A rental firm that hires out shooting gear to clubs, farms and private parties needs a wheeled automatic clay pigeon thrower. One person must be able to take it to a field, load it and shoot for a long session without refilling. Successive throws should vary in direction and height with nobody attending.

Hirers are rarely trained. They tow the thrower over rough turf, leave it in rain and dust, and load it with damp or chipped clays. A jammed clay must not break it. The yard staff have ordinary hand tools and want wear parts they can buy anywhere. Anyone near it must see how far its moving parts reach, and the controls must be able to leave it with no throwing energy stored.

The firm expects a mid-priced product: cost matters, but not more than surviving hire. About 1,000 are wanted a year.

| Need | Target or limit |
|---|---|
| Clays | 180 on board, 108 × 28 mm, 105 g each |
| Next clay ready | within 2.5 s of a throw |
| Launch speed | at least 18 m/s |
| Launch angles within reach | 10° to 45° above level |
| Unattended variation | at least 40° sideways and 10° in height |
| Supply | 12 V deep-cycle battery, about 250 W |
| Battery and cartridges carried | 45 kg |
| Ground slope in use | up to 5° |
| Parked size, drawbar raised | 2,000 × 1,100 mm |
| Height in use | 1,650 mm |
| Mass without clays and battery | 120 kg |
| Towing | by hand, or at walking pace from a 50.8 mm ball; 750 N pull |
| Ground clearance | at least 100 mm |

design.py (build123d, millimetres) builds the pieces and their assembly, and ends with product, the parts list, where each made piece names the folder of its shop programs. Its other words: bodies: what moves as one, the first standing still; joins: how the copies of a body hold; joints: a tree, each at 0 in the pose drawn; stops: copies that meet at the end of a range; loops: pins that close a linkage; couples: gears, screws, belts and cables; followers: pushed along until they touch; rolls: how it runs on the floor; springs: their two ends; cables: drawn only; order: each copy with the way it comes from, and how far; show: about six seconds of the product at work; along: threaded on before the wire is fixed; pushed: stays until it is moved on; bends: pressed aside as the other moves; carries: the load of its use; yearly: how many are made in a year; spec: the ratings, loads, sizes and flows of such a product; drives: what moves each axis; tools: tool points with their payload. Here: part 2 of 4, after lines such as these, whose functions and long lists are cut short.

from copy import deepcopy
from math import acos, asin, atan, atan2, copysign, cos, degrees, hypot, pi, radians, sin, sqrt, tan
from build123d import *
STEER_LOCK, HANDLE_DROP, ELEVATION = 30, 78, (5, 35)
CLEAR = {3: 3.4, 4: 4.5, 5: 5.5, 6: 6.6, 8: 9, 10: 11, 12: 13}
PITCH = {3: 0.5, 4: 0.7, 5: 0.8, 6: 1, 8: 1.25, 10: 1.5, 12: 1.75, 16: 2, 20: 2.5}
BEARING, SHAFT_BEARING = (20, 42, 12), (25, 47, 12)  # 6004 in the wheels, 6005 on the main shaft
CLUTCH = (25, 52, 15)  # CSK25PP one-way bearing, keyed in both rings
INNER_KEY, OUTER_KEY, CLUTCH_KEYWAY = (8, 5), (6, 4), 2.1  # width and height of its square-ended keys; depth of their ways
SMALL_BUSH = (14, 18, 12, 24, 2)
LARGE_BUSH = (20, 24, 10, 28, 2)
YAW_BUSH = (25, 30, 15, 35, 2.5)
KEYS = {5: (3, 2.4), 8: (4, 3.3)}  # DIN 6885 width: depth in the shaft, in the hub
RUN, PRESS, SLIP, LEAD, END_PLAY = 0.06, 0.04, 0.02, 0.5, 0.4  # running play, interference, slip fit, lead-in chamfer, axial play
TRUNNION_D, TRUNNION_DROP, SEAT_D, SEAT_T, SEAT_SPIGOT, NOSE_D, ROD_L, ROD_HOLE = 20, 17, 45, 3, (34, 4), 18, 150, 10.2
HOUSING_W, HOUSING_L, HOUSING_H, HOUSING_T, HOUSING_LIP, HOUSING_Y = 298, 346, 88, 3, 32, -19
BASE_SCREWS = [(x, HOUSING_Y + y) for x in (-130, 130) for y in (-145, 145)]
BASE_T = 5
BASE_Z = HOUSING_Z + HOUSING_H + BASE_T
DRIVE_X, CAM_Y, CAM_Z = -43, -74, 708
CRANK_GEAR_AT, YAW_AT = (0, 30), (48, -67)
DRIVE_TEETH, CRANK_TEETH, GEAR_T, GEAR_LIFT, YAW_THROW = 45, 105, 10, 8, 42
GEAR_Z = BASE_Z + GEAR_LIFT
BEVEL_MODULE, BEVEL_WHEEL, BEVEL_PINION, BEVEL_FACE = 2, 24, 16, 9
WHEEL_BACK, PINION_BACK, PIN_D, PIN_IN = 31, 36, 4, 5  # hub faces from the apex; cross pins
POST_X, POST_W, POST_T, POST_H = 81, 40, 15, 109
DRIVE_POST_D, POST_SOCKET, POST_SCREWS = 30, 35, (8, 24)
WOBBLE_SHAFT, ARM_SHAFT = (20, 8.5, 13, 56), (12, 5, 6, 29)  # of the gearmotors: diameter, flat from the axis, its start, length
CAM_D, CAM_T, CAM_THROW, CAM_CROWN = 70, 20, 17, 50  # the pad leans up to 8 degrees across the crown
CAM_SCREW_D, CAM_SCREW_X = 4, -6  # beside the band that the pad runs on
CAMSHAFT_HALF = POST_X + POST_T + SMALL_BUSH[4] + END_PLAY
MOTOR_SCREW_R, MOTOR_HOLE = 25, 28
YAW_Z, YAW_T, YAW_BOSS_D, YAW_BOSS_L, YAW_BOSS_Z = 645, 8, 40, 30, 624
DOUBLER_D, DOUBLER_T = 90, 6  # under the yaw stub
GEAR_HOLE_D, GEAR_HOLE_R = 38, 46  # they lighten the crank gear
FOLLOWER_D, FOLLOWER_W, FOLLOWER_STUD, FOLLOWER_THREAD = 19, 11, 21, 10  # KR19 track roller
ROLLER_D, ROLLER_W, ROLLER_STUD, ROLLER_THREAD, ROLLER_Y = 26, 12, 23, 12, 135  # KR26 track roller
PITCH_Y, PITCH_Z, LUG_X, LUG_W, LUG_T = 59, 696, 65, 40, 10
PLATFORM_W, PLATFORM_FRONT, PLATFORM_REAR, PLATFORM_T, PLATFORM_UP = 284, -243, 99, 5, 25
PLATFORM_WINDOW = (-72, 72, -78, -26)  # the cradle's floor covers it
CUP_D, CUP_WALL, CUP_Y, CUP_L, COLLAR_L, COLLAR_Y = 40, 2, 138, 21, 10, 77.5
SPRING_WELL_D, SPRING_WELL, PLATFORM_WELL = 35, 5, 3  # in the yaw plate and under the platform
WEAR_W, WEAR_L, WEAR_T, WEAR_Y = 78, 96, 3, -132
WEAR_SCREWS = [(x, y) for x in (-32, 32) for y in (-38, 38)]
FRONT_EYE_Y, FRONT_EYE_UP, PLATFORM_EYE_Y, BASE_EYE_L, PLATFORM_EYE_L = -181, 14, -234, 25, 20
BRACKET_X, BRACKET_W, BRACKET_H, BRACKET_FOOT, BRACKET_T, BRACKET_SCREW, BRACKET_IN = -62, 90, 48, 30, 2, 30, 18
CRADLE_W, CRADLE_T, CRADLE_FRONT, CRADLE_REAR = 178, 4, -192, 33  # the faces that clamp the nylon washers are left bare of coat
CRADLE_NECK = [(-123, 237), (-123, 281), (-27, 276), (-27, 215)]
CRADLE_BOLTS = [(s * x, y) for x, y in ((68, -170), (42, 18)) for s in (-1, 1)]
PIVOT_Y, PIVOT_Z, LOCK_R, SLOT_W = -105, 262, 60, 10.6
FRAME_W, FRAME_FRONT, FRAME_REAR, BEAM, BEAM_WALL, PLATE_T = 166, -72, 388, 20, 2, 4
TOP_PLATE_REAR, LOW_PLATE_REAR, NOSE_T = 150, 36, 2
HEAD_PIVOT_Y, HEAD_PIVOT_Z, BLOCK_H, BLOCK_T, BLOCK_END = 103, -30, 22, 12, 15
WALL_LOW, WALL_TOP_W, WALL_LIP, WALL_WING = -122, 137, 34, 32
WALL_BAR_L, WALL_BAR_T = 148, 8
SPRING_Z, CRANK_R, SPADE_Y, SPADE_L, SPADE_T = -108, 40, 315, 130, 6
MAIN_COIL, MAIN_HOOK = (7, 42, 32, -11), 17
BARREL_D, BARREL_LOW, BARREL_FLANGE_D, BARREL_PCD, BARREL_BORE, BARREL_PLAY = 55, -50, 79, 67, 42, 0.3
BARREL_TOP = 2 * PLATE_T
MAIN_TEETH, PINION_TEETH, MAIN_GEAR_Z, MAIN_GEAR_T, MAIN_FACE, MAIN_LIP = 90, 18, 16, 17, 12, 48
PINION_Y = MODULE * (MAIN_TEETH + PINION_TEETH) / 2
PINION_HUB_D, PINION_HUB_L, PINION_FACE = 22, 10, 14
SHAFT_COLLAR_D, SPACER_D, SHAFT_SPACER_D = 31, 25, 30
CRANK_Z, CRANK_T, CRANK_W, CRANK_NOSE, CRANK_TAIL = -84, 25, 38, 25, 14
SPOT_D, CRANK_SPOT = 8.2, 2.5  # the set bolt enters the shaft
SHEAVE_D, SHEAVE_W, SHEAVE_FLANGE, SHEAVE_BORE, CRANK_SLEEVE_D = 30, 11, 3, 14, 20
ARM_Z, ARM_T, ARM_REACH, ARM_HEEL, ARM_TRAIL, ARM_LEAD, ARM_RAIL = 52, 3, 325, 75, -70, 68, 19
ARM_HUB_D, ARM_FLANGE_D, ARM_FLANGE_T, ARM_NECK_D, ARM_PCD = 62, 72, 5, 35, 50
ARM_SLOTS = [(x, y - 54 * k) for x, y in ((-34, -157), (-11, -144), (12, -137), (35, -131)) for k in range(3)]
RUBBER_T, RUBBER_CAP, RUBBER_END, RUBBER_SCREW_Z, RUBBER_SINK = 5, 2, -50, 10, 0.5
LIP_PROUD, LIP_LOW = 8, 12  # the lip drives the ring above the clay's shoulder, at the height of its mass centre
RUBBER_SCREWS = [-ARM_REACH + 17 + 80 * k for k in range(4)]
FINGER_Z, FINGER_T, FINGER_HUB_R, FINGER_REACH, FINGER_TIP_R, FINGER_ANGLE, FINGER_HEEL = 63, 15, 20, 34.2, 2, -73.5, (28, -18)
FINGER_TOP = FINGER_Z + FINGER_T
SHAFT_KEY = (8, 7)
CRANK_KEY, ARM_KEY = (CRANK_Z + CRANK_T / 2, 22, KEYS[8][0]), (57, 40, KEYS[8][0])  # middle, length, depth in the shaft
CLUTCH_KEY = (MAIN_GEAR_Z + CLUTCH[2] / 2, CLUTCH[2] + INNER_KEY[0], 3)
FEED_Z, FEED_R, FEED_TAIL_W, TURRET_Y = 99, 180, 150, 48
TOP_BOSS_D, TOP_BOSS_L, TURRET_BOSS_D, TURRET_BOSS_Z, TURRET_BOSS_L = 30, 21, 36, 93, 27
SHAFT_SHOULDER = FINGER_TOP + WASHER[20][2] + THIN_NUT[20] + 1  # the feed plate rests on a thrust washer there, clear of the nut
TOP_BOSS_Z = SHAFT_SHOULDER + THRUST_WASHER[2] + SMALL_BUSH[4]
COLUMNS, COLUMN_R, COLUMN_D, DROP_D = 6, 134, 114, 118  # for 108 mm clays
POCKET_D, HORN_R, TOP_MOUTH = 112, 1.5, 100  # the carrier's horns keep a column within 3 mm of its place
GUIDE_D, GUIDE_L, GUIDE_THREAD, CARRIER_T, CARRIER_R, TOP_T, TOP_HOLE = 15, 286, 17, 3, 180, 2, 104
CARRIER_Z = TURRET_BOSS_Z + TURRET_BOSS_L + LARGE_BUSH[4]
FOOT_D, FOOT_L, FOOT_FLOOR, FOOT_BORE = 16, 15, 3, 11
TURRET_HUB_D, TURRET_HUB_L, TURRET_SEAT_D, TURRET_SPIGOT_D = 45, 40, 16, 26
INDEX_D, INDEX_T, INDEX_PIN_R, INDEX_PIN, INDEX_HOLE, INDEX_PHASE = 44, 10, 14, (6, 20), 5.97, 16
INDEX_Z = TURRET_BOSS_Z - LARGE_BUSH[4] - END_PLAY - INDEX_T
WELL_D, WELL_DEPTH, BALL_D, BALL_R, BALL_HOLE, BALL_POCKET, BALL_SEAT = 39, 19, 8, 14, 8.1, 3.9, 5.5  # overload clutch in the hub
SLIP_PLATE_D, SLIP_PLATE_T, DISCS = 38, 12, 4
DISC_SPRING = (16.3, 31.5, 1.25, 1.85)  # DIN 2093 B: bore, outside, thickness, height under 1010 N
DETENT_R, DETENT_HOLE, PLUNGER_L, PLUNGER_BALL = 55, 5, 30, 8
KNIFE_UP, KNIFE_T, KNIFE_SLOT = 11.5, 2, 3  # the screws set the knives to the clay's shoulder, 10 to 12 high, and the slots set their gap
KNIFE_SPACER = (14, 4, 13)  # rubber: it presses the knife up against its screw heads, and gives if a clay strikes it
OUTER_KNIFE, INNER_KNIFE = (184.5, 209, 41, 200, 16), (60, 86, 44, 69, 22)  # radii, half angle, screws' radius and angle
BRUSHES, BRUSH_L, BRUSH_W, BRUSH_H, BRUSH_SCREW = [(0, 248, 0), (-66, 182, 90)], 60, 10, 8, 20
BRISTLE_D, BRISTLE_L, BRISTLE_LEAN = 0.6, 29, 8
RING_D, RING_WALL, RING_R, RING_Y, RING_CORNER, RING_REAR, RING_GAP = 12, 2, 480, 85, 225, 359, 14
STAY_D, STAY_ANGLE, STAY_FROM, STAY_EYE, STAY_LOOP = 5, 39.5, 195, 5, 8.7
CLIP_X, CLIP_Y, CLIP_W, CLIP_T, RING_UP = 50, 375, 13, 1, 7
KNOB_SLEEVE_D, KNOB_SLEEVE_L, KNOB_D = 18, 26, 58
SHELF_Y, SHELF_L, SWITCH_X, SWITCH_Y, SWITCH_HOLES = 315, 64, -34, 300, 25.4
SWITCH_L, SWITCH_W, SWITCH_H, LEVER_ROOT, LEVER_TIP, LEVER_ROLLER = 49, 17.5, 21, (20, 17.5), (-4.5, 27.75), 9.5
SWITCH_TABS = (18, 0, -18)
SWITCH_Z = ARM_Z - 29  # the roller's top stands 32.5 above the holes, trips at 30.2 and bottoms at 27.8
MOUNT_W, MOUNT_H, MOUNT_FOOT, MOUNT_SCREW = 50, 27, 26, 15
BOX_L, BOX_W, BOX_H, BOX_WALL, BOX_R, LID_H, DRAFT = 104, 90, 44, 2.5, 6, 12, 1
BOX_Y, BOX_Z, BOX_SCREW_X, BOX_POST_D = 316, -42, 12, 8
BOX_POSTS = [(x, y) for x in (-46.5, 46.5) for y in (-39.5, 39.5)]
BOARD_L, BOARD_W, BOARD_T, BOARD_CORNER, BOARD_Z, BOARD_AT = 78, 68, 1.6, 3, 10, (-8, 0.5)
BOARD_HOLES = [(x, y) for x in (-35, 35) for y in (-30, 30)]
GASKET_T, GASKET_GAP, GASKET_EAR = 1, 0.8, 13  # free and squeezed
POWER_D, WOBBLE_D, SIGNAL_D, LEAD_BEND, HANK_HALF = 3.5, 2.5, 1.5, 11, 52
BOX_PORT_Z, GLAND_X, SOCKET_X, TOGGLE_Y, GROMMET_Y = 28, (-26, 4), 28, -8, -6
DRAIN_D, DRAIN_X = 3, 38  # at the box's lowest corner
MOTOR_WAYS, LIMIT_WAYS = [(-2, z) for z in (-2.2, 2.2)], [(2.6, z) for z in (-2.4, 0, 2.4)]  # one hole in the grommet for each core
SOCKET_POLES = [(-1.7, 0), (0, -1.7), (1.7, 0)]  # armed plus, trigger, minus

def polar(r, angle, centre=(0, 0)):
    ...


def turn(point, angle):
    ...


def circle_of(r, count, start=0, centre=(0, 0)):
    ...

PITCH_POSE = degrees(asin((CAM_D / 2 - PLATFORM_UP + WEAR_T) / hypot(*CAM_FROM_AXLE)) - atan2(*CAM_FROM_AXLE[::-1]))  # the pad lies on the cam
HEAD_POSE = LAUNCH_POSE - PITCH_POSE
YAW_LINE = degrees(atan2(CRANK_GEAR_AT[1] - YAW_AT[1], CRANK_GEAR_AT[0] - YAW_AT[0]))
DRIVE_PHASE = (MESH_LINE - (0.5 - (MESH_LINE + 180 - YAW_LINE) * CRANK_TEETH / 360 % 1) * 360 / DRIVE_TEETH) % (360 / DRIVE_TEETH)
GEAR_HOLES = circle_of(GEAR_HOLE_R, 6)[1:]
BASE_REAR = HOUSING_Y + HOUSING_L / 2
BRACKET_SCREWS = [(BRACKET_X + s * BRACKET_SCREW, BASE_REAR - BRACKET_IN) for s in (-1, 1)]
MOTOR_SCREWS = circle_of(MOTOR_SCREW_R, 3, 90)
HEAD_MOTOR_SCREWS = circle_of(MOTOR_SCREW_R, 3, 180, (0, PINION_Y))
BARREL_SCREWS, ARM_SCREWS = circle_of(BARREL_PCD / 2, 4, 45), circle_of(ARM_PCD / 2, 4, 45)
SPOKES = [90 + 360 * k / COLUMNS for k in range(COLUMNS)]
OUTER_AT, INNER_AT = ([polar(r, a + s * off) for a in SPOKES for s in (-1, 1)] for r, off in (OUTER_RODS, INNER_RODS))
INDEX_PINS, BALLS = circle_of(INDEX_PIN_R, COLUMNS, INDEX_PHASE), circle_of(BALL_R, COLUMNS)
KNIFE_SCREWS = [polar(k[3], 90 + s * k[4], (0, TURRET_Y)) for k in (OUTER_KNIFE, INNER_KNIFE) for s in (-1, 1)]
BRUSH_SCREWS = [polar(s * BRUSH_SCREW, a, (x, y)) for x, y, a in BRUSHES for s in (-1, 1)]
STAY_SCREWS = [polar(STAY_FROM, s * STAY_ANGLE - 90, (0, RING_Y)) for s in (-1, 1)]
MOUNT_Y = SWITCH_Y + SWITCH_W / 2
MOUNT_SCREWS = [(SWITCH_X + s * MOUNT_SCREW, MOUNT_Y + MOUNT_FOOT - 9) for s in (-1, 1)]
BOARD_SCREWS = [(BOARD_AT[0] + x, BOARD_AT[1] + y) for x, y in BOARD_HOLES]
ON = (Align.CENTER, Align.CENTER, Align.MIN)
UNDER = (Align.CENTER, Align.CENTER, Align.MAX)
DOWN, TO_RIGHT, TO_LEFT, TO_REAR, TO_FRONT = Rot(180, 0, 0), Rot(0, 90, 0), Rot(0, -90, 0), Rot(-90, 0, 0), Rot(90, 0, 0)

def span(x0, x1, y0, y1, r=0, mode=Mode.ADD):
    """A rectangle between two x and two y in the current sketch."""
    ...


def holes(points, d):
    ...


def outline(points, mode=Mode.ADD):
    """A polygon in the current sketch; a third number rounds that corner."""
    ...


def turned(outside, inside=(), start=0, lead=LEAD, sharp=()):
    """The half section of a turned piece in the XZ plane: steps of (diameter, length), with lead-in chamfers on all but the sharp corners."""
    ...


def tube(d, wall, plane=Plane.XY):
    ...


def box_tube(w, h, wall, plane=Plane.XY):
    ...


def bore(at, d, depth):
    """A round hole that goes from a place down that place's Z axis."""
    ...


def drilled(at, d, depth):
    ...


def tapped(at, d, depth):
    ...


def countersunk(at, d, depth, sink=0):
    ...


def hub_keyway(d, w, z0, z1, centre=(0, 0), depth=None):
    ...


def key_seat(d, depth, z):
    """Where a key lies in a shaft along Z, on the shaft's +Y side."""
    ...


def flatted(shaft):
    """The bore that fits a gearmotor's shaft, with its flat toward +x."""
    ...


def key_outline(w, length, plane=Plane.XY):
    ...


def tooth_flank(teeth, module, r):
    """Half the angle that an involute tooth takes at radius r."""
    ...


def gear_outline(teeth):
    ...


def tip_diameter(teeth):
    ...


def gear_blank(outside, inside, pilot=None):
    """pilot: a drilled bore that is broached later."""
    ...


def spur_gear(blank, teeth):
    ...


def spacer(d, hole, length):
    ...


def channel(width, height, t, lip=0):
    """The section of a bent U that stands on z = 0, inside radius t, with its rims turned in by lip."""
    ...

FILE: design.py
def make_base_plate():
    with BuildPart() as p:
        with BuildSketch():
            span(-HOUSING_W / 2, HOUSING_W / 2, BASE_REAR - HOUSING_L, BASE_REAR, 4)
            holes(BASE_SCREWS + [(DRIVE_X + x, CAM_Y + y) for x, y in MOTOR_SCREWS], CLEAR[6])
            holes([CRANK_GEAR_AT], GEAR_STUB[1])
            holes([YAW_AT], YAW_STUB[1])
            holes([(DRIVE_X, CAM_Y)], MOTOR_HOLE)
            holes([(0, FRONT_EYE_Y)], 5)
            holes(BRACKET_SCREWS, 4)
        extrude(amount=BASE_T)
    return p.part


def bent_angle(width, height, foot, t):
    """An L along X: the foot lies on z = 0 toward +y, the leg stands on y = 0."""
    with BuildPart() as p:
        with BuildSketch(Plane.YZ):
            outline([(0, 0, 2 * t), (foot, 0), (foot, t), (t, t, t), (t, height), (0, height)])
        extrude(amount=width / 2, both=True)
        fillet(p.edges().filter_by(Axis.Y).group_by(Axis.Z)[-1] + p.edges().filter_by(Axis.Z).group_by(Axis.Y)[-1], 4)
    return p.part


def make_toggle_bracket():
    with BuildPart() as p:
        add(bent_angle(BRACKET_W, BRACKET_H, BRACKET_FOOT, BRACKET_T))
        for s in (-1, 1):
            bore(Pos(s * BRACKET_SCREW, BRACKET_IN, BRACKET_T), CLEAR[4], BRACKET_T)
        bore(Pos(0, 0, BRACKET_H - 22) * TO_FRONT, 12.3, BRACKET_T)
    return p.part


def make_cam_post():
    with BuildPart() as p:
        with BuildSketch():
            outline([(-POST_W / 2, 0), (POST_W / 2, 0), (POST_W / 2, POST_H, 4), (-POST_W / 2, POST_H, 4)])
            holes([(0, CAM_Z - BASE_Z)], SMALL_BUSH[1])
        extrude(amount=POST_T)
    return p.part


POST_BODY = CAM_Z - WHEEL_BACK - GEAR_Z - GEAR_T
POST_PIN_Z = POST_BODY + PIN_IN


def make_drive_post():
    """It stands on the drive gear; two set screws bear on the flat of the motor's shaft."""
    with BuildPart() as p:
        revolve(turned([(DRIVE_POST_D, POST_BODY), (SMALL_BUSH[0] - SLIP, 15)]))
        bore(DOWN, WOBBLE_SHAFT[0], POST_SOCKET)
        drilled(DOWN, WOBBLE_SHAFT[0] - 0.25, POST_SOCKET + 1)
        for z in POST_SCREWS:
            bore(Pos(0, 0, z) * TO_RIGHT * Pos(0, 0, DRIVE_POST_D), 6, DRIVE_POST_D)
        bore(Pos(0, 0, POST_PIN_Z) * TO_FRONT * Pos(0, 0, 20), PIN_D, 40)
    return p.part


DRIVE_PILOT, PINION_PILOT = (2 * shaft[1] - 0.25 for shaft in (WOBBLE_SHAFT, ARM_SHAFT))
DRIVE_GEAR = ([(tip_diameter(DRIVE_TEETH), GEAR_T)], [(DRIVE_PILOT, GEAR_T)], DRIVE_PILOT)


def make_drive_gear():
    with BuildPart() as p:
        add(spur_gear(gear_blank(*DRIVE_GEAR), DRIVE_TEETH))
        extrude(flatted(WOBBLE_SHAFT), GEAR_T, mode=Mode.SUBTRACT)
    return p.part


def make_crank_gear():
    with BuildPart() as p:
        extrude(gear_outline(CRANK_TEETH), GEAR_T)
        bore(Pos(0, 0, GEAR_T), SMALL_BUSH[1], GEAR_T)
        bore(Pos(YAW_THROW, 0, GEAR_T), 8, GEAR_T)
        for at in GEAR_HOLES:
            bore(Pos(*at, GEAR_T), GEAR_HOLE_D, GEAR_T)
    return p.part


FOLLOWER_SPACER = (16, 9, FOLLOWER_STUD - FOLLOWER_THREAD + 1)


def make_roller_spacer():
    return spacer(*FOLLOWER_SPACER)


def stub(bush_sizes, hole, foot, shoulder, journal):
    """A hollow journal that a bolt clamps to the base plate."""
    with BuildPart() as p:
        revolve(turned([(foot, shoulder), (bush_sizes[0] - RUN, journal)], [(hole, shoulder + journal)]))
    return p.part


GEAR_STUB = (SMALL_BUSH, 8.2, SMALL_BUSH[3], GEAR_LIFT - SMALL_BUSH[4], SMALL_BUSH[2] + END_PLAY)
YAW_STUB = (YAW_BUSH, 12.2, YAW_BOSS_D, YAW_BOSS_Z - YAW_BUSH[4] - BASE_Z, YAW_BOSS_L + 2 * YAW_BUSH[4] + END_PLAY)


def make_gear_stub():
    return stub(*GEAR_STUB)


def make_yaw_stub():
    return stub(*YAW_STUB)


def make_yaw_doubler():
    """It spreads the head's rocking moment from the stub's foot into the base plate."""
    return spacer(DOUBLER_D, CLEAR[12], DOUBLER_T)


def bevel_gear(teeth, mate, hub_d, back):
    """A stock straight bevel gear with its apex at the origin and its hub toward -z."""
    cone, reach = atan(teeth / mate), BEVEL_MODULE * hypot(teeth, mate) / 2
    virtual, toe = teeth / cos(cone), 1 - BEVEL_FACE / reach
    on_heel = lambda h: (reach * sin(cone) + h * cos(cone), h * sin(cone) - reach * cos(cone))
    depths = [BEVEL_MODULE * k for k in (-1.4, -0.6, 0, 0.5, 0.95)]
    root = on_heel(-1.25 * BEVEL_MODULE)
    flank = [(*on_heel(h), tooth_flank(virtual, BEVEL_MODULE, BEVEL_MODULE * virtual / 2 + h) / cos(cone) * 0.94) for h in depths]
    heel = [Vector(r, s * r * radians(a), z) for s, side in ((1, flank), (-1, flank[::-1])) for r, z, a in side]
    with BuildPart() as tooth:
        loft([Face(Wire.make_polygon([q * k for q in heel])) for k in (1, toe)], ruled=True)
    with BuildPart() as p:
        with BuildSketch(Plane.XZ):
            rear, front, hole = on_heel(-2 * BEVEL_MODULE), [toe * v for v in on_heel(-1.6 * BEVEL_MODULE)], SMALL_BUSH[0] / 2
            outline([(hole, -back), (hub_d / 2, -back), (hub_d / 2, rear[1] - 0.5), (rear[0] + 0.3, rear[1] - 0.5), (root[0] * 1.01, root[1] * 1.01), (root[0] * (toe - 0.01), root[1] * (toe - 0.01)), (hole, front[1])])
        revolve()
        with PolarLocations(0, teeth):
            add(tooth.part)
        bore(Pos(0, 0, PIN_IN - back) * TO_FRONT * Pos(0, 0, hub_d), PIN_D, 2 * hub_d)
    return p.part


def make_bevel_wheel():
    return bevel_gear(BEVEL_WHEEL, BEVEL_PINION, DRIVE_POST_D, WHEEL_BACK)


def make_bevel_pinion():
    return bevel_gear(BEVEL_PINION, BEVEL_WHEEL, 24, PINION_BACK)


PINION_PHASE = (180 - DRIVE_PHASE * BEVEL_WHEEL) / BEVEL_PINION
CAMSHAFT_PIN = Pos(0, 0, DRIVE_X - PINION_BACK + PIN_IN) * Rot(0, 0, PINION_PHASE) * TO_FRONT
CAM_KEY, END_THREAD = 14, 18
CAM_KEY_X = (CAM_KEY - CAM_T) / 2  # under the set screw


def tapped_shaft(half):
    with BuildPart() as p:
        revolve(turned([(SMALL_BUSH[0] - RUN, 2 * half)], start=-half))
        for end in (Pos(0, 0, half), Pos(0, 0, -half) * DOWN):
            tapped(end, 8, END_THREAD)
    return p.part


def make_camshaft():
    with BuildPart() as p:
        add(tapped_shaft(CAMSHAFT_HALF))
        extrude(key_outline(5, CAM_KEY, key_seat(SMALL_BUSH[0], KEYS[5][0], CAM_KEY_X)), 5, mode=Mode.SUBTRACT)
        bore(CAMSHAFT_PIN * Pos(0, 0, 20), PIN_D, 40)
    return p.part


def make_cam():
    """The bore lies toward +y of the middle; a set screw on the thin side bears on the key."""
    with BuildPart() as p:
        with BuildSketch(Plane.XZ):
            with Locations((CAM_D / 2 - CAM_CROWN, CAM_T / 2)):
                Circle(CAM_CROWN)
            span(0, CAM_D, 0, CAM_T, mode=Mode.INTERSECT)
        revolve()
        bore(Pos(0, CAM_THROW, CAM_T), SMALL_BUSH[0], CAM_T)
        hub_keyway(SMALL_BUSH[0], 5, 0, CAM_T, centre=(0, CAM_THROW))
        bore(Pos(0, CAM_D / 2, CAM_T / 2 + CAM_SCREW_X) * TO_REAR, CAM_SCREW_D, CAM_D / 2 - CAM_THROW)
    return p.part


def make_yaw_plate():
    (x, y), r = YAW_AT, YAW_BOSS_D / 2 + 7
    with BuildPart() as p:
        with BuildSketch():
            rear = [(85, 15, 8), (85, 88, 8), (26, 124, 15), (26, 162, 14)]
            outline([polar(r, 10, YAW_AT), (x + r - 9, -22, 30), *rear, *[(-q[0], *q[1:]) for q in rear[::-1]], (-42, 15, 20), polar(r, 225, YAW_AT)])
            with Locations(YAW_AT):
                Circle(r)
            holes([YAW_AT], YAW_BOSS_D + 0.2)
            with Locations(CRANK_GEAR_AT):
                SlotCenterToCenter(2 * YAW_THROW + 4, FOLLOWER_D + 0.2, rotation=YAW_LINE, mode=Mode.SUBTRACT)
            holes([(0, CUP_Y)], 6)  # drains the cup
        extrude(amount=YAW_T)
        bore(Pos(0, CUP_Y, YAW_T), SPRING_WELL_D, SPRING_WELL)
    return p.part


def boss(d, hole, length):
    with BuildPart() as p:
        revolve(turned([(d, length)], [(hole, length)], sharp=[hole]))
    return p.part


def make_yaw_boss():
    return boss(YAW_BOSS_D, YAW_BUSH[1], YAW_BOSS_L)


def lug(width, height, above, hole):
    """It stands on y = 0, with its hole at that height."""
    with BuildPart() as p:
        with BuildSketch():
            outline([(-width / 2, 0), (width / 2, 0), (width / 2, height + above, above - 1), (-width / 2, height + above, above - 1)])
            holes([(0, height)], hole)
        extrude(amount=LUG_T)
    return p.part


YAW_LUG = (LUG_W, PITCH_Z - YAW_Z - YAW_T, 16, SMALL_BUSH[0])
PLATFORM_LUG = (LUG_W - 4, PLATFORM_UP, 17, SMALL_BUSH[1])
ROLLER_LUG = (28, YAW_Z - BASE_Z - ROLLER_D / 2, 11, 10.2)


def make_yaw_lug():
    return lug(*YAW_LUG)


def make_platform_lug():
    return lug(*PLATFORM_LUG)


def make_roller_lug():
    return lug(*ROLLER_LUG)


def make_pitch_axle():
    return tapped_shaft(LUG_X + LUG_T - 0.2)


def make_spring_cup():
    return spacer(CUP_D, CUP_D - 2 * CUP_WALL, CUP_L)


def make_spring_collar():
    return spacer(CUP_D, CUP_D - 2 * CUP_WALL, COLLAR_L)


def make_platform():
    with BuildPart() as p:
        with BuildSketch():
            span(-PLATFORM_W / 2, PLATFORM_W / 2, PLATFORM_FRONT, PLATFORM_REAR, 4)
            span(*PLATFORM_WINDOW, 15, Mode.SUBTRACT)
            holes(CRADLE_BOLTS, CLEAR[8])
            holes([(0, PLATFORM_EYE_Y)], 5)
            holes([(x, WEAR_Y + y) for x, y in WEAR_SCREWS], 4)
        extrude(amount=PLATFORM_T)
        bore(Pos(0, COLLAR_Y) * DOWN, SPRING_WELL_D, PLATFORM_WELL)
    return p.part


def make_wear_pad():
    with BuildPart() as p:
        with BuildSketch():
            RectangleRounded(WEAR_W, WEAR_L, 6)
            holes(WEAR_SCREWS, CLEAR[4])
        extrude(amount=WEAR_T)
    return p.part


def cradle_half(side):  # two halves with a seam down the floor, as the brake cannot close so deep a U
    """z = 0 is the pitch axle, so that it stands on the platform as drawn."""
    floor = PLATFORM_UP + PLATFORM_T
    low, high = (a - PITCH_POSE for a in ELEVATION)
    play = degrees((SLOT_W - 10) / 2 / LOCK_R)
    with BuildPart() as p:
        extrude(Pos(0, 0, floor) * channel(CRADLE_W, 270, CRADLE_T), 200, both=True)
        with BuildSketch(Plane.YZ):
            knee = floor + 3 * CRADLE_T
            (a, b, c, d), pivot = CRADLE_NECK, (PIVOT_Y, PIVOT_Z)
            outline([(CRADLE_FRONT, floor - 1), (CRADLE_FRONT, knee), (*a, 40), (*b, 14), (*c, 14), (*d, 40), (CRADLE_REAR, knee), (CRADLE_REAR, floor - 1)])
            holes([pivot], 10.2)
            SlotArc(Edge.make_three_point_arc(*[polar(LOCK_R, -k, pivot) for k in (low + play, HEAD_POSE, high - play)]), SLOT_W, mode=Mode.SUBTRACT)
        extrude(amount=CRADLE_W, both=True, mode=Mode.INTERSECT)
        for at in CRADLE_BOLTS:
            bore(Pos(*at, floor + CRADLE_T), CLEAR[8], CRADLE_T)
        split(bisect_by=Plane((0, 0, 0), z_dir=(side, 0, 0)))
    return p.part


def make_left_cheek():
    return cradle_half(-1)


def make_right_cheek():
    return cradle_half(1)


# ================================================================ head
def make_head_rail():
    with BuildPart() as p:
        extrude(box_tube(BEAM, BEAM, BEAM_WALL, Plane.XZ.offset(-FRAME_FRONT)), FRAME_FRONT - FRAME_REAR)
        for s in (-1, 1):
            bore(Pos(BEAM, BOX_Y + s * BOX_SCREW_X, 0) * TO_RIGHT, CLEAR[5], 2 * BEAM)
    return p.part


PLATE_HALF = FRAME_W / 2 - 5


def make_top_plate():
    with BuildPart() as p:
        with BuildSketch():
            span(-PLATE_HALF, PLATE_HALF, FRAME_FRONT, TOP_PLATE_REAR, 3)
            holes([(0, 0)], BARREL_D + BARREL_PLAY)
            holes(BARREL_SCREWS, 4)
            holes([(0, PINION_Y)], MOTOR_HOLE)
            holes(HEAD_MOTOR_SCREWS, CLEAR[6])
        extrude(amount=PLATE_T)
    return p.part


def make_lower_plate():
    with BuildPart() as p:
        with BuildSketch():
            span(-PLATE_HALF, PLATE_HALF, FRAME_FRONT, LOW_PLATE_REAR, 3)
            holes([(0, 0)], BARREL_D + BARREL_PLAY)
        extrude(amount=PLATE_T)
    return p.part


def make_nose_plate():
    """It closes the front of the frame."""
    with BuildPart() as p:
        with BuildSketch():
            span(-FRAME_W / 2, FRAME_W / 2, -BEAM - PLATE_T, PLATE_T, 4)
        extrude(amount=NOSE_T)
    return p.part


def make_switch_shelf():
    with BuildPart() as p:
        with BuildSketch():
            span(-PLATE_HALF, PLATE_HALF, SHELF_Y - SHELF_L / 2, SHELF_Y + SHELF_L / 2, 3)
            holes(MOUNT_SCREWS, 4)
        extrude(amount=PLATE_T)
    return p.part


BLOCK_HOLES = [(HEAD_PIVOT_Y + y, HEAD_PIVOT_Z) for y in (0, LOCK_R)]


def make_pivot_block():
    with BuildPart() as p:
        with BuildSketch():
            y0, y1 = HEAD_PIVOT_Y - BLOCK_END, HEAD_PIVOT_Y + LOCK_R + BLOCK_END
            outline([(y0, -BEAM), (y0, -BEAM - BLOCK_H, 6), (y1, -BEAM - BLOCK_H, 6), (y1, -BEAM)])
            holes(BLOCK_HOLES, 10)
        extrude(amount=BLOCK_T)
    return p.part


def make_rear_wall():
    """y = 0 is the face that the rails meet; the lip and both wings are bent forward, and the wings brace it against the rails."""
    t, half, wing_top = PLATE_T, FRAME_W / 2, -BEAM
    with BuildPart() as p:
        with BuildSketch(Plane.XZ):
            right = [(half - 2 * t, WALL_LOW), (half - 2 * t, wing_top), (half - 3 * t, wing_top), (half - 3 * t, wing_top + 6), (half, wing_top + 6), (half, 10), (WALL_TOP_W / 2, FEED_Z - 4 * t), (WALL_TOP_W / 2, FEED_Z - 2 * t)]
            outline(right + [(-x, z) for x, z in right[::-1]])
            holes([(0, SPRING_Z)], CLEAR[10])
        extrude(amount=-t)
        with BuildSketch(Plane.YZ):
            outline([(t, FEED_Z - 3 * t), (t, FEED_Z, 2 * t), (t - WALL_LIP, FEED_Z), (t - WALL_LIP, FEED_Z - t), (0, FEED_Z - t, t), (0, FEED_Z - 3 * t)])
        extrude(amount=WALL_TOP_W / 2, both=True)
        with BuildSketch(Plane.XY.offset(WALL_LOW)):
            for s in (-1, 1):
                outline([(s * (half - 3 * t), t), (s * half, t, 2 * t), (s * half, t - WALL_WING), (s * (half - t), t - WALL_WING), (s * (half - t), 0, t), (s * (half - 3 * t), 0)])
        extrude(amount=wing_top - WALL_LOW)
        for s in (-1, 1):
            bore(Pos(s * CLIP_X, CLIP_Y - FRAME_REAR, FEED_Z), CLEAR[6], t)
    return p.part


def make_wall_bar():
    """It spreads the main spring's pull to the wings."""
    with BuildPart() as p:
        with BuildSketch():
            RectangleRounded(WALL_BAR_L, 2 * (SPRING_Z - WALL_LOW), 3)
            holes([(0, 0)], CLEAR[10])
        extrude(amount=WALL_BAR_T)
    return p.part


def make_bearing_housing():
    with BuildPart() as p:
        seat, length = (SHAFT_BEARING[1] - SLIP, SHAFT_BEARING[2]), BARREL_TOP - BARREL_LOW
        revolve(turned([(BARREL_D, length - PLATE_T), (BARREL_FLANGE_D, PLATE_T)], [seat, (BARREL_BORE, length - 2 * SHAFT_BEARING[2]), seat], BARREL_LOW))
        for at in BARREL_SCREWS:
            bore(Pos(*at, BARREL_TOP), CLEAR[4], PLATE_T)
    return p.part


SHAFT_D, SHAFT_NECK, SHAFT_TOP, SHAFT_PITCH = SHAFT_BEARING[0], FINGER_TOP - 0.5, TOP_BOSS_Z + TOP_BOSS_L + SMALL_BUSH[4], 1.5
SET_BOLT = Pos(0, -SHAFT_D / 2, CRANK_Z + CRANK_T / 2) * TO_FRONT
SHAFT_KEYS = [CRANK_KEY, CLUTCH_KEY, ARM_KEY]


def make_main_shaft():
    with BuildPart() as p:
        d = SHAFT_D - SLIP
        top = [(20, SHAFT_SHOULDER - SHAFT_NECK), (SMALL_BUSH[0] - RUN, SHAFT_TOP - SHAFT_SHOULDER)]
        revolve(turned([(d, CRANK_T), (SHAFT_COLLAR_D, BARREL_LOW - CRANK_Z - CRANK_T), (d, SHAFT_NECK - BARREL_LOW), *top], start=CRANK_Z))
        for z, length, depth in SHAFT_KEYS:
            extrude(key_outline(SHAFT_KEY[0], length, key_seat(SHAFT_D, depth, z)), SHAFT_KEY[1], mode=Mode.SUBTRACT)
        drilled(SET_BOLT, SPOT_D, CRANK_SPOT)
    return p.part


SHAFT_SPACER = (SHAFT_SPACER_D, SHAFT_D + 1, BARREL_TOP - BARREL_LOW - 2 * SHAFT_BEARING[2])
GEAR_SPACER = (SHAFT_SPACER_D, SHAFT_D + 1, MAIN_GEAR_Z - BARREL_TOP)


def make_shaft_spacer():
    return spacer(*SHAFT_SPACER)


def make_gear_spacer():
    return spacer(*GEAR_SPACER)


MAIN_GEAR = ([(tip_diameter(MAIN_TEETH), MAIN_FACE), (ARM_HUB_D, MAIN_GEAR_T - MAIN_FACE)], [(CLUTCH[1] - SLIP, CLUTCH[2]), (MAIN_LIP, MAIN_GEAR_T - CLUTCH[2])])
MOTOR_PINION = ([(PINION_HUB_D, PINION_HUB_L), (tip_diameter(PINION_TEETH), PINION_FACE)], [(PINION_PILOT, PINION_HUB_L + PINION_FACE)], PINION_PILOT)


def make_main_gear():
    with BuildPart() as p:
        add(spur_gear(gear_blank(*MAIN_GEAR), MAIN_TEETH))
        hub_keyway(CLUTCH[1], OUTER_KEY[0], 0, MAIN_GEAR_T, depth=CLUTCH_KEYWAY)
    return p.part


def make_pinion():
    with BuildPart() as p:
        add(spur_gear(gear_blank(*MOTOR_PINION), PINION_TEETH))
        extrude(flatted(ARM_SHAFT), PINION_HUB_L + PINION_FACE, mode=Mode.SUBTRACT)
        bore(Pos(0, 0, PINION_HUB_L / 2) * TO_RIGHT * Pos(0, 0, PINION_HUB_D), 6, PINION_HUB_D)
    return p.part


ARM_HUB_Z = MAIN_GEAR_Z + CLUTCH[2]


def make_arm_hub():
    with BuildPart() as p:
        body = ARM_Z - ARM_FLANGE_T - ARM_HUB_Z - 3
        revolve(turned([(ARM_NECK_D, 3), (ARM_HUB_D, body), (ARM_FLANGE_D, ARM_FLANGE_T), (ARM_NECK_D, FINGER_Z - ARM_Z)], [(SHAFT_D, FINGER_Z - ARM_HUB_Z)], ARM_HUB_Z))
        hub_keyway(SHAFT_D, SHAFT_KEY[0], ARM_HUB_Z, FINGER_Z)
        for at in ARM_SCREWS:
            bore(Pos(*at, ARM_Z), 6, ARM_Z - ARM_HUB_Z)
    return p.part


def make_arm():
    t = ARM_T
    with BuildPart() as p:
        with BuildSketch(Plane.XZ.offset(ARM_REACH)):
            outline([(ARM_TRAIL, 0, 2 * t), (ARM_LEAD, 0), (ARM_LEAD, t), (ARM_TRAIL + t, t, t), (ARM_TRAIL + t, ARM_RAIL), (ARM_TRAIL, ARM_RAIL)])
        extrude(amount=-ARM_REACH - ARM_HEEL)
        fillet(p.edges().filter_by(Axis.Z).group_by(Axis.X)[-1], 4)
        with BuildSketch():
            Circle(ARM_NECK_D / 2 + 0.1)
            with Locations(*ARM_SCREWS):
                Circle(CLEAR[6] / 2)
            with Locations(*ARM_SLOTS):
                SlotOverall(32, 14, rotation=90)
        extrude(amount=t, mode=Mode.SUBTRACT)
        for y in RUBBER_SCREWS:
            bore(Pos(ARM_TRAIL, y, RUBBER_SCREW_Z) * TO_LEFT, CLEAR[3], t)
    return p.part


LIP_X, LIP_Z, RUBBER_TOP = RUBBER_T + LIP_PROUD, ARM_T + LIP_LOW, ARM_RAIL + RUBBER_CAP
RUBBER_SECTION = [(3, 4), (RUBBER_T, 4), (RUBBER_T, LIP_Z), (LIP_X, LIP_Z), (LIP_X, RUBBER_TOP), (-ARM_T, RUBBER_TOP), (-ARM_T, ARM_RAIL), (0, ARM_RAIL), (0, 7)]


def make_friction_strip():
    """x = 0 is the rail's inner face. The clay rolls on the lip, and its rim runs free under it; the strip ends short of the index pins."""
    with BuildPart() as p:
        with BuildSketch(Plane.XZ.offset(ARM_REACH)):
            outline(RUBBER_SECTION)
        extrude(amount=-ARM_REACH - RUBBER_END)
        for y in RUBBER_SCREWS:
            countersunk(Pos(RUBBER_T, y, RUBBER_SCREW_Z) * TO_RIGHT, 3, RUBBER_T, RUBBER_SINK)
    return p.part


def make_index_finger():
    """Its flank pushes one pin, its tip slows the turret at the end of the step, and its heel keeps the next pin from running on."""
    r, tip, heel = FINGER_TIP_R, (FINGER_REACH, 0), polar(*FINGER_HEEL)
    back = degrees(atan2(-heel[1], FINGER_REACH - heel[0])) - 90
    under = FINGER_HEEL[1] - degrees(acos((FINGER_HUB_R - r) / FINGER_HEEL[0]))
    tooth = [(0, r), polar(r, 90, tip), tip, polar(r, back, tip), polar(r, back, heel), heel, polar(r, under, heel), polar(FINGER_HUB_R, under)]
    with BuildPart() as p:
        with BuildSketch():
            Circle(FINGER_HUB_R)
            outline([turn(q, FINGER_ANGLE) for q in tooth])
            with Locations(*[turn(q, FINGER_ANGLE) for q in (tip, heel)]):
                Circle(r)
            holes([(0, 0)], SHAFT_D)
        extrude(amount=FINGER_T)
        hub_keyway(SHAFT_D, SHAFT_KEY[0], 0, FINGER_T)
    return p.part


def make_crank():
    with BuildPart() as p:
        with BuildSketch():
            w = CRANK_W / 2
            outline([(-w, -CRANK_NOSE, 3), (w, -CRANK_NOSE, 3), (w, CRANK_R + CRANK_TAIL, 12), (-w, CRANK_R + CRANK_TAIL, 12)])
            holes([(0, 0)], SHAFT_D)
            holes([(0, CRANK_R)], 10)
        extrude(amount=CRANK_T)
        hub_keyway(SHAFT_D, SHAFT_KEY[0], 0, CRANK_T)
        bore(Pos(0, -CRANK_NOSE, CRANK_T / 2) * TO_FRONT, 8, CRANK_NOSE)
    return p.part

SHEAVE_Z = SPRING_Z - (SHEAVE_W - SHEAVE_FLANGE) / 2
CRANK_SLEEVE = (CRANK_Z - SHEAVE_Z - SHEAVE_W - END_PLAY / 2, SHEAVE_W + END_PLAY)


def make_crank_sleeve():
    with BuildPart() as p:
        revolve(turned([(CRANK_SLEEVE_D, CRANK_SLEEVE[0]), (SHEAVE_BORE - RUN, CRANK_SLEEVE[1])], [(ROD_HOLE, sum(CRANK_SLEEVE))]))
    return p.part


def make_spring_roller():
    """The spring's hook slips over its plain end, and the crank washer closes the groove."""
    with BuildPart() as p:
        revolve(turned([(MAIN_HOOK, SHEAVE_W - SHEAVE_FLANGE), (SHEAVE_D, SHEAVE_FLANGE)], [(SHEAVE_BORE, SHEAVE_W)], lead=0.3))
    return p.part


KNOB_SLEEVE = (KNOB_SLEEVE_D, 11, KNOB_SLEEVE_L)


def make_knob_sleeve():
    return spacer(*KNOB_SLEEVE)


def make_star_knob():
    with BuildPart() as p:
        Cylinder(12, 12, align=ON)
        with BuildSketch(Plane.XY.offset(12)) as star:
            Circle(KNOB_D / 2)
            holes(circle_of(KNOB_D / 2 + 6, 4, 0), 36)
            fillet(star.vertices(), 4)
        extrude(amount=14)
        bore(Pos(0, 0, 26), 10, 26)
    return p.part


def make_switch_mount():
    with BuildPart() as p:
        add(bent_angle(MOUNT_W, MOUNT_H, MOUNT_FOOT, BRACKET_T))
        with BuildSketch():
            with Locations(*[(x - SWITCH_X, y - MOUNT_Y) for x, y in MOUNT_SCREWS]):
                SlotCenterToCenter(6, CLEAR[4])  # shifting the switch sets the cocked position
        extrude(amount=BRACKET_T, mode=Mode.SUBTRACT)
        with BuildSketch(Plane.XZ):
            with Locations(*[(s * SWITCH_HOLES / 2, SWITCH_Z - PLATE_T) for s in (-1, 1)]):
                SlotCenterToCenter(4, CLEAR[4], rotation=90)  # raising it sets how far the arm presses it
        extrude(amount=-BRACKET_T, mode=Mode.SUBTRACT)
    return p.part


# ================================================================ feed plate, turret and ring
def make_feed_plate():
    with BuildPart() as p:
        with BuildSketch() as plan:
            with Locations((0, TURRET_Y)):
                Circle(FEED_R)
            span(-FEED_TAIL_W / 2, FEED_TAIL_W / 2, TURRET_Y, FRAME_REAR + PLATE_T, 8)
            fillet([v for v in plan.vertices() if abs(abs(v.X) - FEED_TAIL_W / 2) < 0.01 and v.Y < TURRET_Y + FEED_R], 40)
            holes([(0, TURRET_Y + COLUMN_R)], DROP_D)
            holes([(0, TURRET_Y)], TURRET_BOSS_D + 0.2)
            holes([(0, 0)], TOP_BOSS_D + 0.2)
            holes([(DETENT_R, TURRET_Y)], CLEAR[12])
            holes([(s * CLIP_X, CLIP_Y) for s in (-1, 1)], CLEAR[6])
            holes(KNIFE_SCREWS, 4)
        extrude(amount=PLATE_T)
        for at in STAY_SCREWS + BRUSH_SCREWS:
            countersunk(Pos(*at, PLATE_T), 4, PLATE_T)
    return p.part


def make_shaft_boss():
    return boss(TOP_BOSS_D, SMALL_BUSH[1], TOP_BOSS_L)


def make_turret_boss():
    return boss(TURRET_BOSS_D, LARGE_BUSH[1], TURRET_BOSS_L)


def knife_tip(sizes, outside):
    """The slanted leading edge, from the rim that the clays don't reach to the rim that carries them."""
    carrying, back = (sizes[0], sizes[1] - 6) if outside else (sizes[1], sizes[0] + 6)
    return polar(back, 90 + sizes[2]), polar(carrying, 90 + sizes[2] - degrees(34 / carrying))


def knife(sizes, outside):
    r0, r1, half, screw_r, screw_angle = sizes
    tip, heel = knife_tip(sizes, outside)
    carrying, back = (r0, r1) if outside else (r1, r0)
    with BuildPart() as p:
        with BuildSketch():
            with BuildLine():
                ThreePointArc(polar(back, 90 + half), (0, back), polar(back, 90 - half))
                Line(polar(back, 90 - half), polar(carrying, 90 - half))
                ThreePointArc(polar(carrying, 90 - half), (0, carrying), heel)
                Polyline(heel, tip, polar(back, 90 + half))
            make_face()
            with Locations(*[polar(screw_r, 90 + s * screw_angle) for s in (-1, 1)]):
                SlotCenterToCenter(KNIFE_SLOT, CLEAR[4], rotation=90, mode=Mode.SUBTRACT)
        extrude(amount=KNIFE_T)
        along = (Vector(heel) - Vector(tip)).normalized()
        inward = Vector(-along.Y, along.X) * (1 if outside else -1)
        with BuildSketch(Plane(Vector(tip), x_dir=inward, z_dir=inward.cross(Vector(0, 0, 1)))):
            outline([(-5, KNIFE_LAND - 5 * tan(radians(KNIFE_BEVEL))), (10, KNIFE_LAND + 10 * tan(radians(KNIFE_BEVEL))), (-5, 8)])
        extrude(amount=70, both=True, mode=Mode.SUBTRACT)
    return p.part


KNIFE_LAND, KNIFE_BEVEL = 0.4, 25


def make_outer_knife():
    return knife(OUTER_KNIFE, True)


def make_inner_knife():
    return knife(INNER_KNIFE, False)


def make_knife_spacer():
    return spacer(*KNIFE_SPACER)


def make_brush():
    """The holder of a strip brush; z = 0 is its back."""
    with BuildPart() as p:
        Box(BRUSH_L, BRUSH_W, BRUSH_H, align=UNDER)
        for s in (-1, 1):
            bore(Pos(s * BRUSH_SCREW, 0), 4, 6.8)
    return p.part


def make_bristles():
    with BuildPart() as p:
        Box(BRUSH_L - 4, 3, BRISTLE_D, align=UNDER)
        for k in range(-8, 9):
            with Locations(Pos(3.25 * k, 0, -BRISTLE_D / 2) * Rot(3 * (-1) ** k - BRISTLE_LEAN, -0.75 * k, 0)):
                Cylinder(BRISTLE_D / 2, BRISTLE_L, align=UNDER)
    return p.part


def spider(t, centre_hole, pocket, tip_r, mouth=0):
    with BuildPart() as p:
        with BuildSketch() as plan:
            Circle(CARRIER_R)
            holes(circle_of(COLUMN_R, COLUMNS), pocket)
            if mouth:
                with PolarLocations(CARRIER_R, COLUMNS):
                    Rectangle(2 * (CARRIER_R - COLUMN_R), mouth, mode=Mode.SUBTRACT)
            fillet([v for v in plan.vertices() if hypot(v.X, v.Y) > CARRIER_R - 1], tip_r)
            holes([(0, 0)], centre_hole)
            holes(OUTER_AT + INNER_AT, CLEAR[6])
        extrude(amount=t)
    return p.part


def make_carrier():
    """The ball plunger drops into one of six holes when a column stands over the drop hole."""
    with BuildPart() as p:
        add(spider(CARRIER_T, TURRET_SPIGOT_D + 0.2, POCKET_D, HORN_R))
        for a in SPOKES:
            bore(Pos(*polar(DETENT_R, a), CARRIER_T), DETENT_HOLE, CARRIER_T)
    return p.part


def make_turret_top():
    return spider(TOP_T, TOP_HOLE, COLUMN_D, 5, TOP_MOUTH)


def make_guide_rod():
    with BuildPart() as p:
        extrude(tube(GUIDE_D, (GUIDE_D - 6 + PITCH[6]) / 2), GUIDE_L)
        for end in (Pos(0, 0, GUIDE_L), DOWN):
            bore(end, 6, GUIDE_THREAD)
    return p.part


def make_rod_foot():
    """It pushes the lowest clay of a column along; z = 0 bears on the carrier."""
    with BuildPart() as p:
        revolve(turned([(FOOT_D, FOOT_L)], [(CLEAR[6], FOOT_FLOOR), (FOOT_BORE, FOOT_L - FOOT_FLOOR)], sharp=(CLEAR[6],)))
    return p.part


WELL_FLOOR = CARRIER_T + TURRET_HUB_L - WELL_DEPTH
BALL_Z = CARRIER_Z + WELL_FLOOR - BALL_POCKET - BALL_HOLE / 2 / tan(radians(59)) + BALL_D / 2 / sin(radians(59))  # in the cone that the drill leaves
SLIP_PLATE_Z = BALL_Z + sqrt(BALL_D**2 - BALL_SEAT**2) / 2
TURRET_KEY = (SLIP_PLATE_Z + SLIP_PLATE_T / 2, SLIP_PLATE_T, KEYS[5][0])
DISCS_TOP = SLIP_PLATE_Z + SLIP_PLATE_T + DISCS * DISC_SPRING[3]
TURRET_NECK, TURRET_THREAD = round(DISCS_TOP) - 1, 22


def make_turret_hub():
    """Six balls sit still in pockets in the floor of its well; only the hardened slip plate rides over them."""
    with BuildPart() as p:
        revolve(turned([(TURRET_SPIGOT_D, CARRIER_T), (TURRET_HUB_D, TURRET_HUB_L)], [(TURRET_SEAT_D, WELL_FLOOR), (WELL_D, WELL_DEPTH)]))
        for at in BALLS:
            drilled(Pos(*at, WELL_FLOOR), BALL_HOLE, BALL_POCKET)
    return p.part


def make_slip_plate():
    """Keyed to the spindle, it drives the balls up to 25 N m. It springs back into its seats from the tap of a throw without a clay; only a jam makes it ride over."""
    with BuildPart() as p:
        with BuildSketch():
            Circle(SLIP_PLATE_D / 2)
            holes([(0, 0)], TURRET_SEAT_D)
            holes(BALLS, BALL_SEAT)
        extrude(amount=SLIP_PLATE_T)
        hub_keyway(TURRET_SEAT_D, 5, 0, SLIP_PLATE_T)
    return p.part


def make_turret_spindle():
    with BuildPart() as p:
        revolve(turned([(TURRET_SEAT_D, INDEX_T - 1), (LARGE_BUSH[0] - RUN, CARRIER_Z - INDEX_Z - INDEX_T), (TURRET_SEAT_D - RUN, TURRET_NECK - CARRIER_Z), (12, TURRET_THREAD)], start=INDEX_Z + 1))
        z, length, depth = TURRET_KEY
        extrude(key_outline(5, length, key_seat(TURRET_SEAT_D, depth, z)), 5, mode=Mode.SUBTRACT)
    return p.part


def make_index_wheel():
    with BuildPart() as p:
        with BuildSketch():
            Circle(INDEX_D / 2)
            holes([(0, 0)], TURRET_SEAT_D + 0.2)
            holes(INDEX_PINS, INDEX_HOLE)
        extrude(amount=INDEX_T)
    return p.part


RING_RUN, RING_SIDE = RING_R - RING_CORNER - RING_GAP / 2, RING_REAR - RING_CORNER - RING_Y


def make_safety_ring():
    """z = 0 is its middle plane; its two ends face each other at the rear."""
    with BuildPart() as p:
        with BuildLine() as path:
            run = PolarLine((RING_GAP / 2, RING_REAR), RING_RUN, 0)
            run = JernArc(run @ 1, run % 1, RING_CORNER, -90)
            run = PolarLine(run @ 1, RING_SIDE, direction=run % 1)
            run = JernArc(run @ 1, run % 1, RING_R, -180)
            run = PolarLine(run @ 1, RING_SIDE, direction=run % 1)
            run = JernArc(run @ 1, run % 1, RING_CORNER, -90)
            PolarLine(run @ 1, RING_RUN, direction=run % 1)
        sweep(tube(RING_D, RING_WALL, Plane((RING_GAP / 2, RING_REAR, 0), z_dir=(1, 0, 0))), path.wire())
    return p.part


RING_SLEEVE = (RING_D + 2, RING_D + 0.2, 2 * CLIP_X - CLIP_W - 1.6)  # it covers the ends of the ring, captive between the clips


def make_ring_sleeve():
    return spacer(*RING_SLEEVE)


STAY_L, STAY_WRAP = RING_R - STAY_FROM, 270


def make_ring_stay():
    """The screw's eye lies flat round the origin; the ring's loop stands up at the far end."""
    with BuildPart() as p:
        with BuildLine() as path:
            ThreePointArc((STAY_EYE, 0, 0), polar(STAY_EYE, 135), (0, -STAY_EYE, 0))
            Line((0, -STAY_EYE, 0), (STAY_L, -STAY_EYE, 0))
            ThreePointArc((STAY_L, -STAY_EYE, 0), (STAY_L, -STAY_EYE, 2 * STAY_LOOP), (STAY_L - STAY_LOOP, -STAY_EYE, STAY_LOOP))
        with BuildSketch(Plane((STAY_EYE, 0, 0), z_dir=(0, 1, 0))):
            Circle(STAY_D / 2)
        sweep(path=path.wire())
    return p.part


def make_ring_clip():
    """A P-clip, drawn shut round the ring by the bolt through its two tails; its hole is at the origin."""
    y = RING_REAR - CLIP_Y
    with BuildPart() as p:
        with BuildSketch(Plane.YZ):
            with Locations((y, RING_UP)):
                Circle(RING_D / 2 + CLIP_T)
            span(y, 8, 0, 2 * CLIP_T)
            holes([(y, RING_UP)], RING_D - 2 * PRESS)
        extrude(amount=CLIP_W / 2, both=True)
        bore(Pos(0, 0, 2 * CLIP_T), CLEAR[6], 2 * CLIP_T)
    return p.part


# ================================================================ control box: x along the head, y up, z away from the rail
LEAN = tan(radians(DRAFT))
BOX_SCREWS = [(s * BOX_SCREW_X, -BEAM / 2 - BOX_Z) for s in (-1, 1)]
BOX_LOW, BOX_END = -BOX_W / 2 + LEAN * (BOX_H - BOX_PORT_Z), BOX_L / 2 - LEAN * (BOX_H - BOX_PORT_Z)
GLAND_PORTS = [Pos(x, BOX_LOW, BOX_PORT_Z) * Rot(90 + DRAFT, 0, 0) for x in GLAND_X]
SOCKET_PORT = Pos(SOCKET_X, BOX_LOW, BOX_PORT_Z) * Rot(90 + DRAFT, 0, 0)
TOGGLE_PORT = Pos(BOX_END, TOGGLE_Y, BOX_PORT_Z) * Rot(0, 90 + DRAFT, 0) * Rot(0, 0, 90)
GROMMET_PORT = Pos(-BOX_END, GROMMET_Y, BOX_PORT_Z) * Rot(0, -90 - DRAFT, 0)
BOX_PORTS = [*[(at, 16.25) for at in GLAND_PORTS], (SOCKET_PORT, 8.2), (TOGGLE_PORT, 12.2), (GROMMET_PORT, 16), (SOCKET_PORT * Pos(DRAIN_X - SOCKET_X, 0), DRAIN_D)]


def tray(height):
    """A drafted shell that is open at its rim, z = height."""
    with BuildPart() as p:
        with BuildSketch(Plane.XY.offset(height)):
            RectangleRounded(BOX_L, BOX_W, BOX_R)
        extrude(amount=-height, taper=DRAFT)
        with BuildSketch(Plane.XY.offset(height)):
            RectangleRounded(BOX_L - 2 * BOX_WALL, BOX_W - 2 * BOX_WALL, BOX_R - BOX_WALL)
        extrude(amount=BOX_WALL - height, taper=DRAFT, mode=Mode.SUBTRACT)
        fillet(p.edges().group_by(Axis.Z)[1], BOX_WALL / 3)
    return p.part


def screw_posts(points, d, top):
    with Locations(*[(x, y, BOX_WALL - 0.5) for x, y in points]):
        Cone(d / 2 + LEAN / 2 * top, d / 2, top - BOX_WALL + 0.5, align=ON)


def cored(points, d, top, depth):
    with Locations(*[(x, y, top) for x, y in points]):
        Cone(d / 2 - LEAN / 2 * depth, d / 2, depth, align=UNDER, mode=Mode.SUBTRACT)


def box_moulding():
    with BuildPart() as p:
        add(tray(BOX_H))
        screw_posts(BOX_POSTS, BOX_POST_D, BOX_H)
        screw_posts(BOARD_SCREWS, 6, BOARD_Z)
        cored(BOX_POSTS, 2.4, BOX_H, 13)
        cored(BOARD_SCREWS, 2.4, BOARD_Z, BOARD_Z - 1.5)
        cored(BOX_SCREWS, CLEAR[5], BOX_WALL, BOX_WALL)
        with Locations(*BOX_POSTS):
            Cone(2.9, 2.6, BOX_H - 15, align=ON, mode=Mode.SUBTRACT)
    return p.part


def make_control_box():
    with BuildPart() as p:
        add(box_moulding())
        for at, d in BOX_PORTS:
            bore(at * Pos(0, 0, 1), d, BOX_WALL + 2)
    return p.part


def make_box_lid():
    with BuildPart() as p:
        add(tray(LID_H))
        screw_posts(BOX_POSTS, BOX_POST_D, LID_H)
        cored(BOX_POSTS, CLEAR[3], LID_H, 3)
        with Locations(*BOX_POSTS):
            Cone(3.1, 3, LID_H - 3, align=ON, mode=Mode.SUBTRACT)
    return p.part


GASKET_WINDOW = [(s * x, t * y) for s, t in ((1, 1), (-1, 1), (-1, -1), (1, -1))
                 for x, y in [(BOX_L / 2 - BOX_WALL - 1, BOX_W / 2 - GASKET_EAR), (BOX_L / 2 - GASKET_EAR, BOX_W / 2 - BOX_WALL - 1)][::s * t]]


def make_lid_gasket():
    with BuildPart() as p:
        with BuildSketch():
            RectangleRounded(BOX_L, BOX_W, BOX_R)
            outline(GASKET_WINDOW, Mode.SUBTRACT)
            holes(BOX_POSTS, 3)
        extrude(amount=GASKET_T)
    return p.part


def make_relay_board():
    with BuildPart() as p:
        with BuildSketch():
            RectangleRounded(BOARD_L, BOARD_W, BOARD_CORNER)
            holes(BOARD_HOLES, 3.2)
        extrude(amount=BOARD_T)
    return p.part


# ================================================================ bought units
WOBBLE_MOTOR, ARM_MOTOR = (-32, -38, 60, 61, 107), (34, -48, 68, 50, 120)  # the can: beside and under the output, diameter, start, length


def gearmotor(shaft, side, down, d, start, length):
    """A worm gearmotor: z = 0 is its mounting face, the can lies along +x."""
    with BuildPart() as p:
        with Locations((0, 0, -10)):
            Cylinder(40, -down - 2, align=UNDER)
        fillet(p.edges().group_by(Axis.Z)[0], 6)
        with Locations(*MOTOR_SCREWS):
            Cylinder(7, 12, align=UNDER)
        with Locations((0, 0, 3)):
            Cylinder(MOTOR_HOLE / 2 - 0.1, 14, align=UNDER)
        with BuildSketch(Plane.XY.offset(down)):
            r, end = d / 2, start + length
            outline([(x, side + y) for x, y in [(-28, 0), (-28, 13), (start - 14, 13), (start - 8, r), (end, r), (end, r - 4), (end + 4, 15), (end + 10, 13), (end + 17, 7), (end + 17, 0)]])
        revolve(axis=Axis((0, side, down), (1, 0, 0)))
        bore(Pos(0, 0, 3), shaft[0] + RUN, 33)
        for at in MOTOR_SCREWS:
            bore(Pos(*at), 6, 14)
    return p.part


def motor_shaft(d, flat, start, length):
    with BuildPart() as p:
        revolve(turned([(d - SLIP, 30 + length)], start=-30))
        with Locations((flat, 0, start)):
            Box(d, d, length, align=(Align.MIN, Align.CENTER, Align.MIN), mode=Mode.SUBTRACT)
    return p.part


def make_limit_switch():
    """z = 0 is the line of its two holes."""
    with BuildPart() as p:
        with Locations((0, 0, -6)):
            Box(SWITCH_L, SWITCH_W, SWITCH_H, align=ON)
        with Locations(*[(LEVER_ROOT[0], s * 5, SWITCH_H - 6) for s in (-1, 1)]):
            Box(8, 3.6, 7, align=ON)
        with Locations(Pos(LEVER_ROOT[0], 0, LEVER_ROOT[1]) * TO_FRONT):
            Cylinder(1, 10)
        with Locations(*[(x, -SWITCH_W / 2, 6) for x in SWITCH_TABS]):
            Box(6.3, 12, 0.8)
        for s in (-1, 1):
            bore(Pos(s * SWITCH_HOLES / 2, -SWITCH_W / 2, 0) * TO_FRONT, 4.2, SWITCH_W)
    return p.part


def make_switch_lever():
    root, tip = LEVER_ROOT, LEVER_TIP
    with BuildPart() as p:
        with BuildSketch(Plane.XZ):
            outline([(root[0], root[1] + 1), (root[0], root[1] + 2.2), (tip[0], tip[1] + 0.6), (tip[0], tip[1] - 0.6)])
            with Locations(root):
                Circle(2.3)
            with Locations(tip):
                Circle(LEVER_ROLLER / 2)
            holes([root], 2.06)
        extrude(amount=3, both=True)
    return p.part


def toggle(width):
    """z = 0 is the shoulder that bears on the panel from behind."""
    with BuildPart() as p:
        Box(28, width, 16, align=UNDER)
        Cylinder(6, 11, align=ON)
        with Locations((0, 0, 11)):
            Cone(1.8, 3, 16, align=ON)
        with Locations((0, 0, 27)):
            Sphere(3)
    return p.part


CLIP_SOCKET = Pos(14.5, 0, 79.5) * Rot(0, 14, 0)


def make_battery_clip():
    """The lead is crimped into one of its handles."""
    with BuildPart() as p:
        with BuildSketch(Plane.XZ):
            half = [(0, 0), (5, 0), (10, 16), (9, 34), (18, 78), (11, 80), (0, 44)]
            outline(half + [(-x, z) for x, z in half[-2:0:-1]])
            outline([(0, 5), (5, 17), (0, 28), (-5, 17)], Mode.SUBTRACT)
        extrude(amount=6, both=True)
        bore(CLIP_SOCKET, POWER_D + 0.1, 20)
    return p.part


def make_grommet():
    with BuildPart() as p:
        revolve(turned([(21, 2), (17.2, BOX_WALL), (21, 2)], start=-BOX_WALL - 2))
        for ways, d in ((MOTOR_WAYS, POWER_D), (LIMIT_WAYS, SIGNAL_D)):
            for y, z in ways:
                bore(Pos(z, y, 2), d, BOX_WALL + 4)
    return p.part


def make_gland():
    with BuildPart() as p:
        revolve(turned([(16, 8), (15.2, 5.5), (21.2, 19.5)], [(9, 33)], -8))
        extrude(hexagon(19), 3.5)
        bore(Pos(0, 0, 4), 9, 5)
    return p.part


def make_socket():
    """A keyed M8 socket to IEC 61076-2-104, for the pedal or the radio receiver"""
    with BuildPart() as p:
        revolve(turned([(6.5, 5), (8, 8), (11, 8)], start=-13, lead=0.2))
        with BuildSketch(Plane.XY.offset(8)):
            Circle(4)
            Circle(2.7, mode=Mode.SUBTRACT)
            with Locations(*SOCKET_POLES):
                Circle(0.5)
        extrude(amount=-6, mode=Mode.SUBTRACT)
    return p.part


def track_roller(d, width, stud_d, stud):
    """z = 0 is the face that the stud leaves toward -z."""
    with BuildPart() as p:
        revolve(turned([(stud_d, stud), (d, width)], start=-stud))
    return p.part
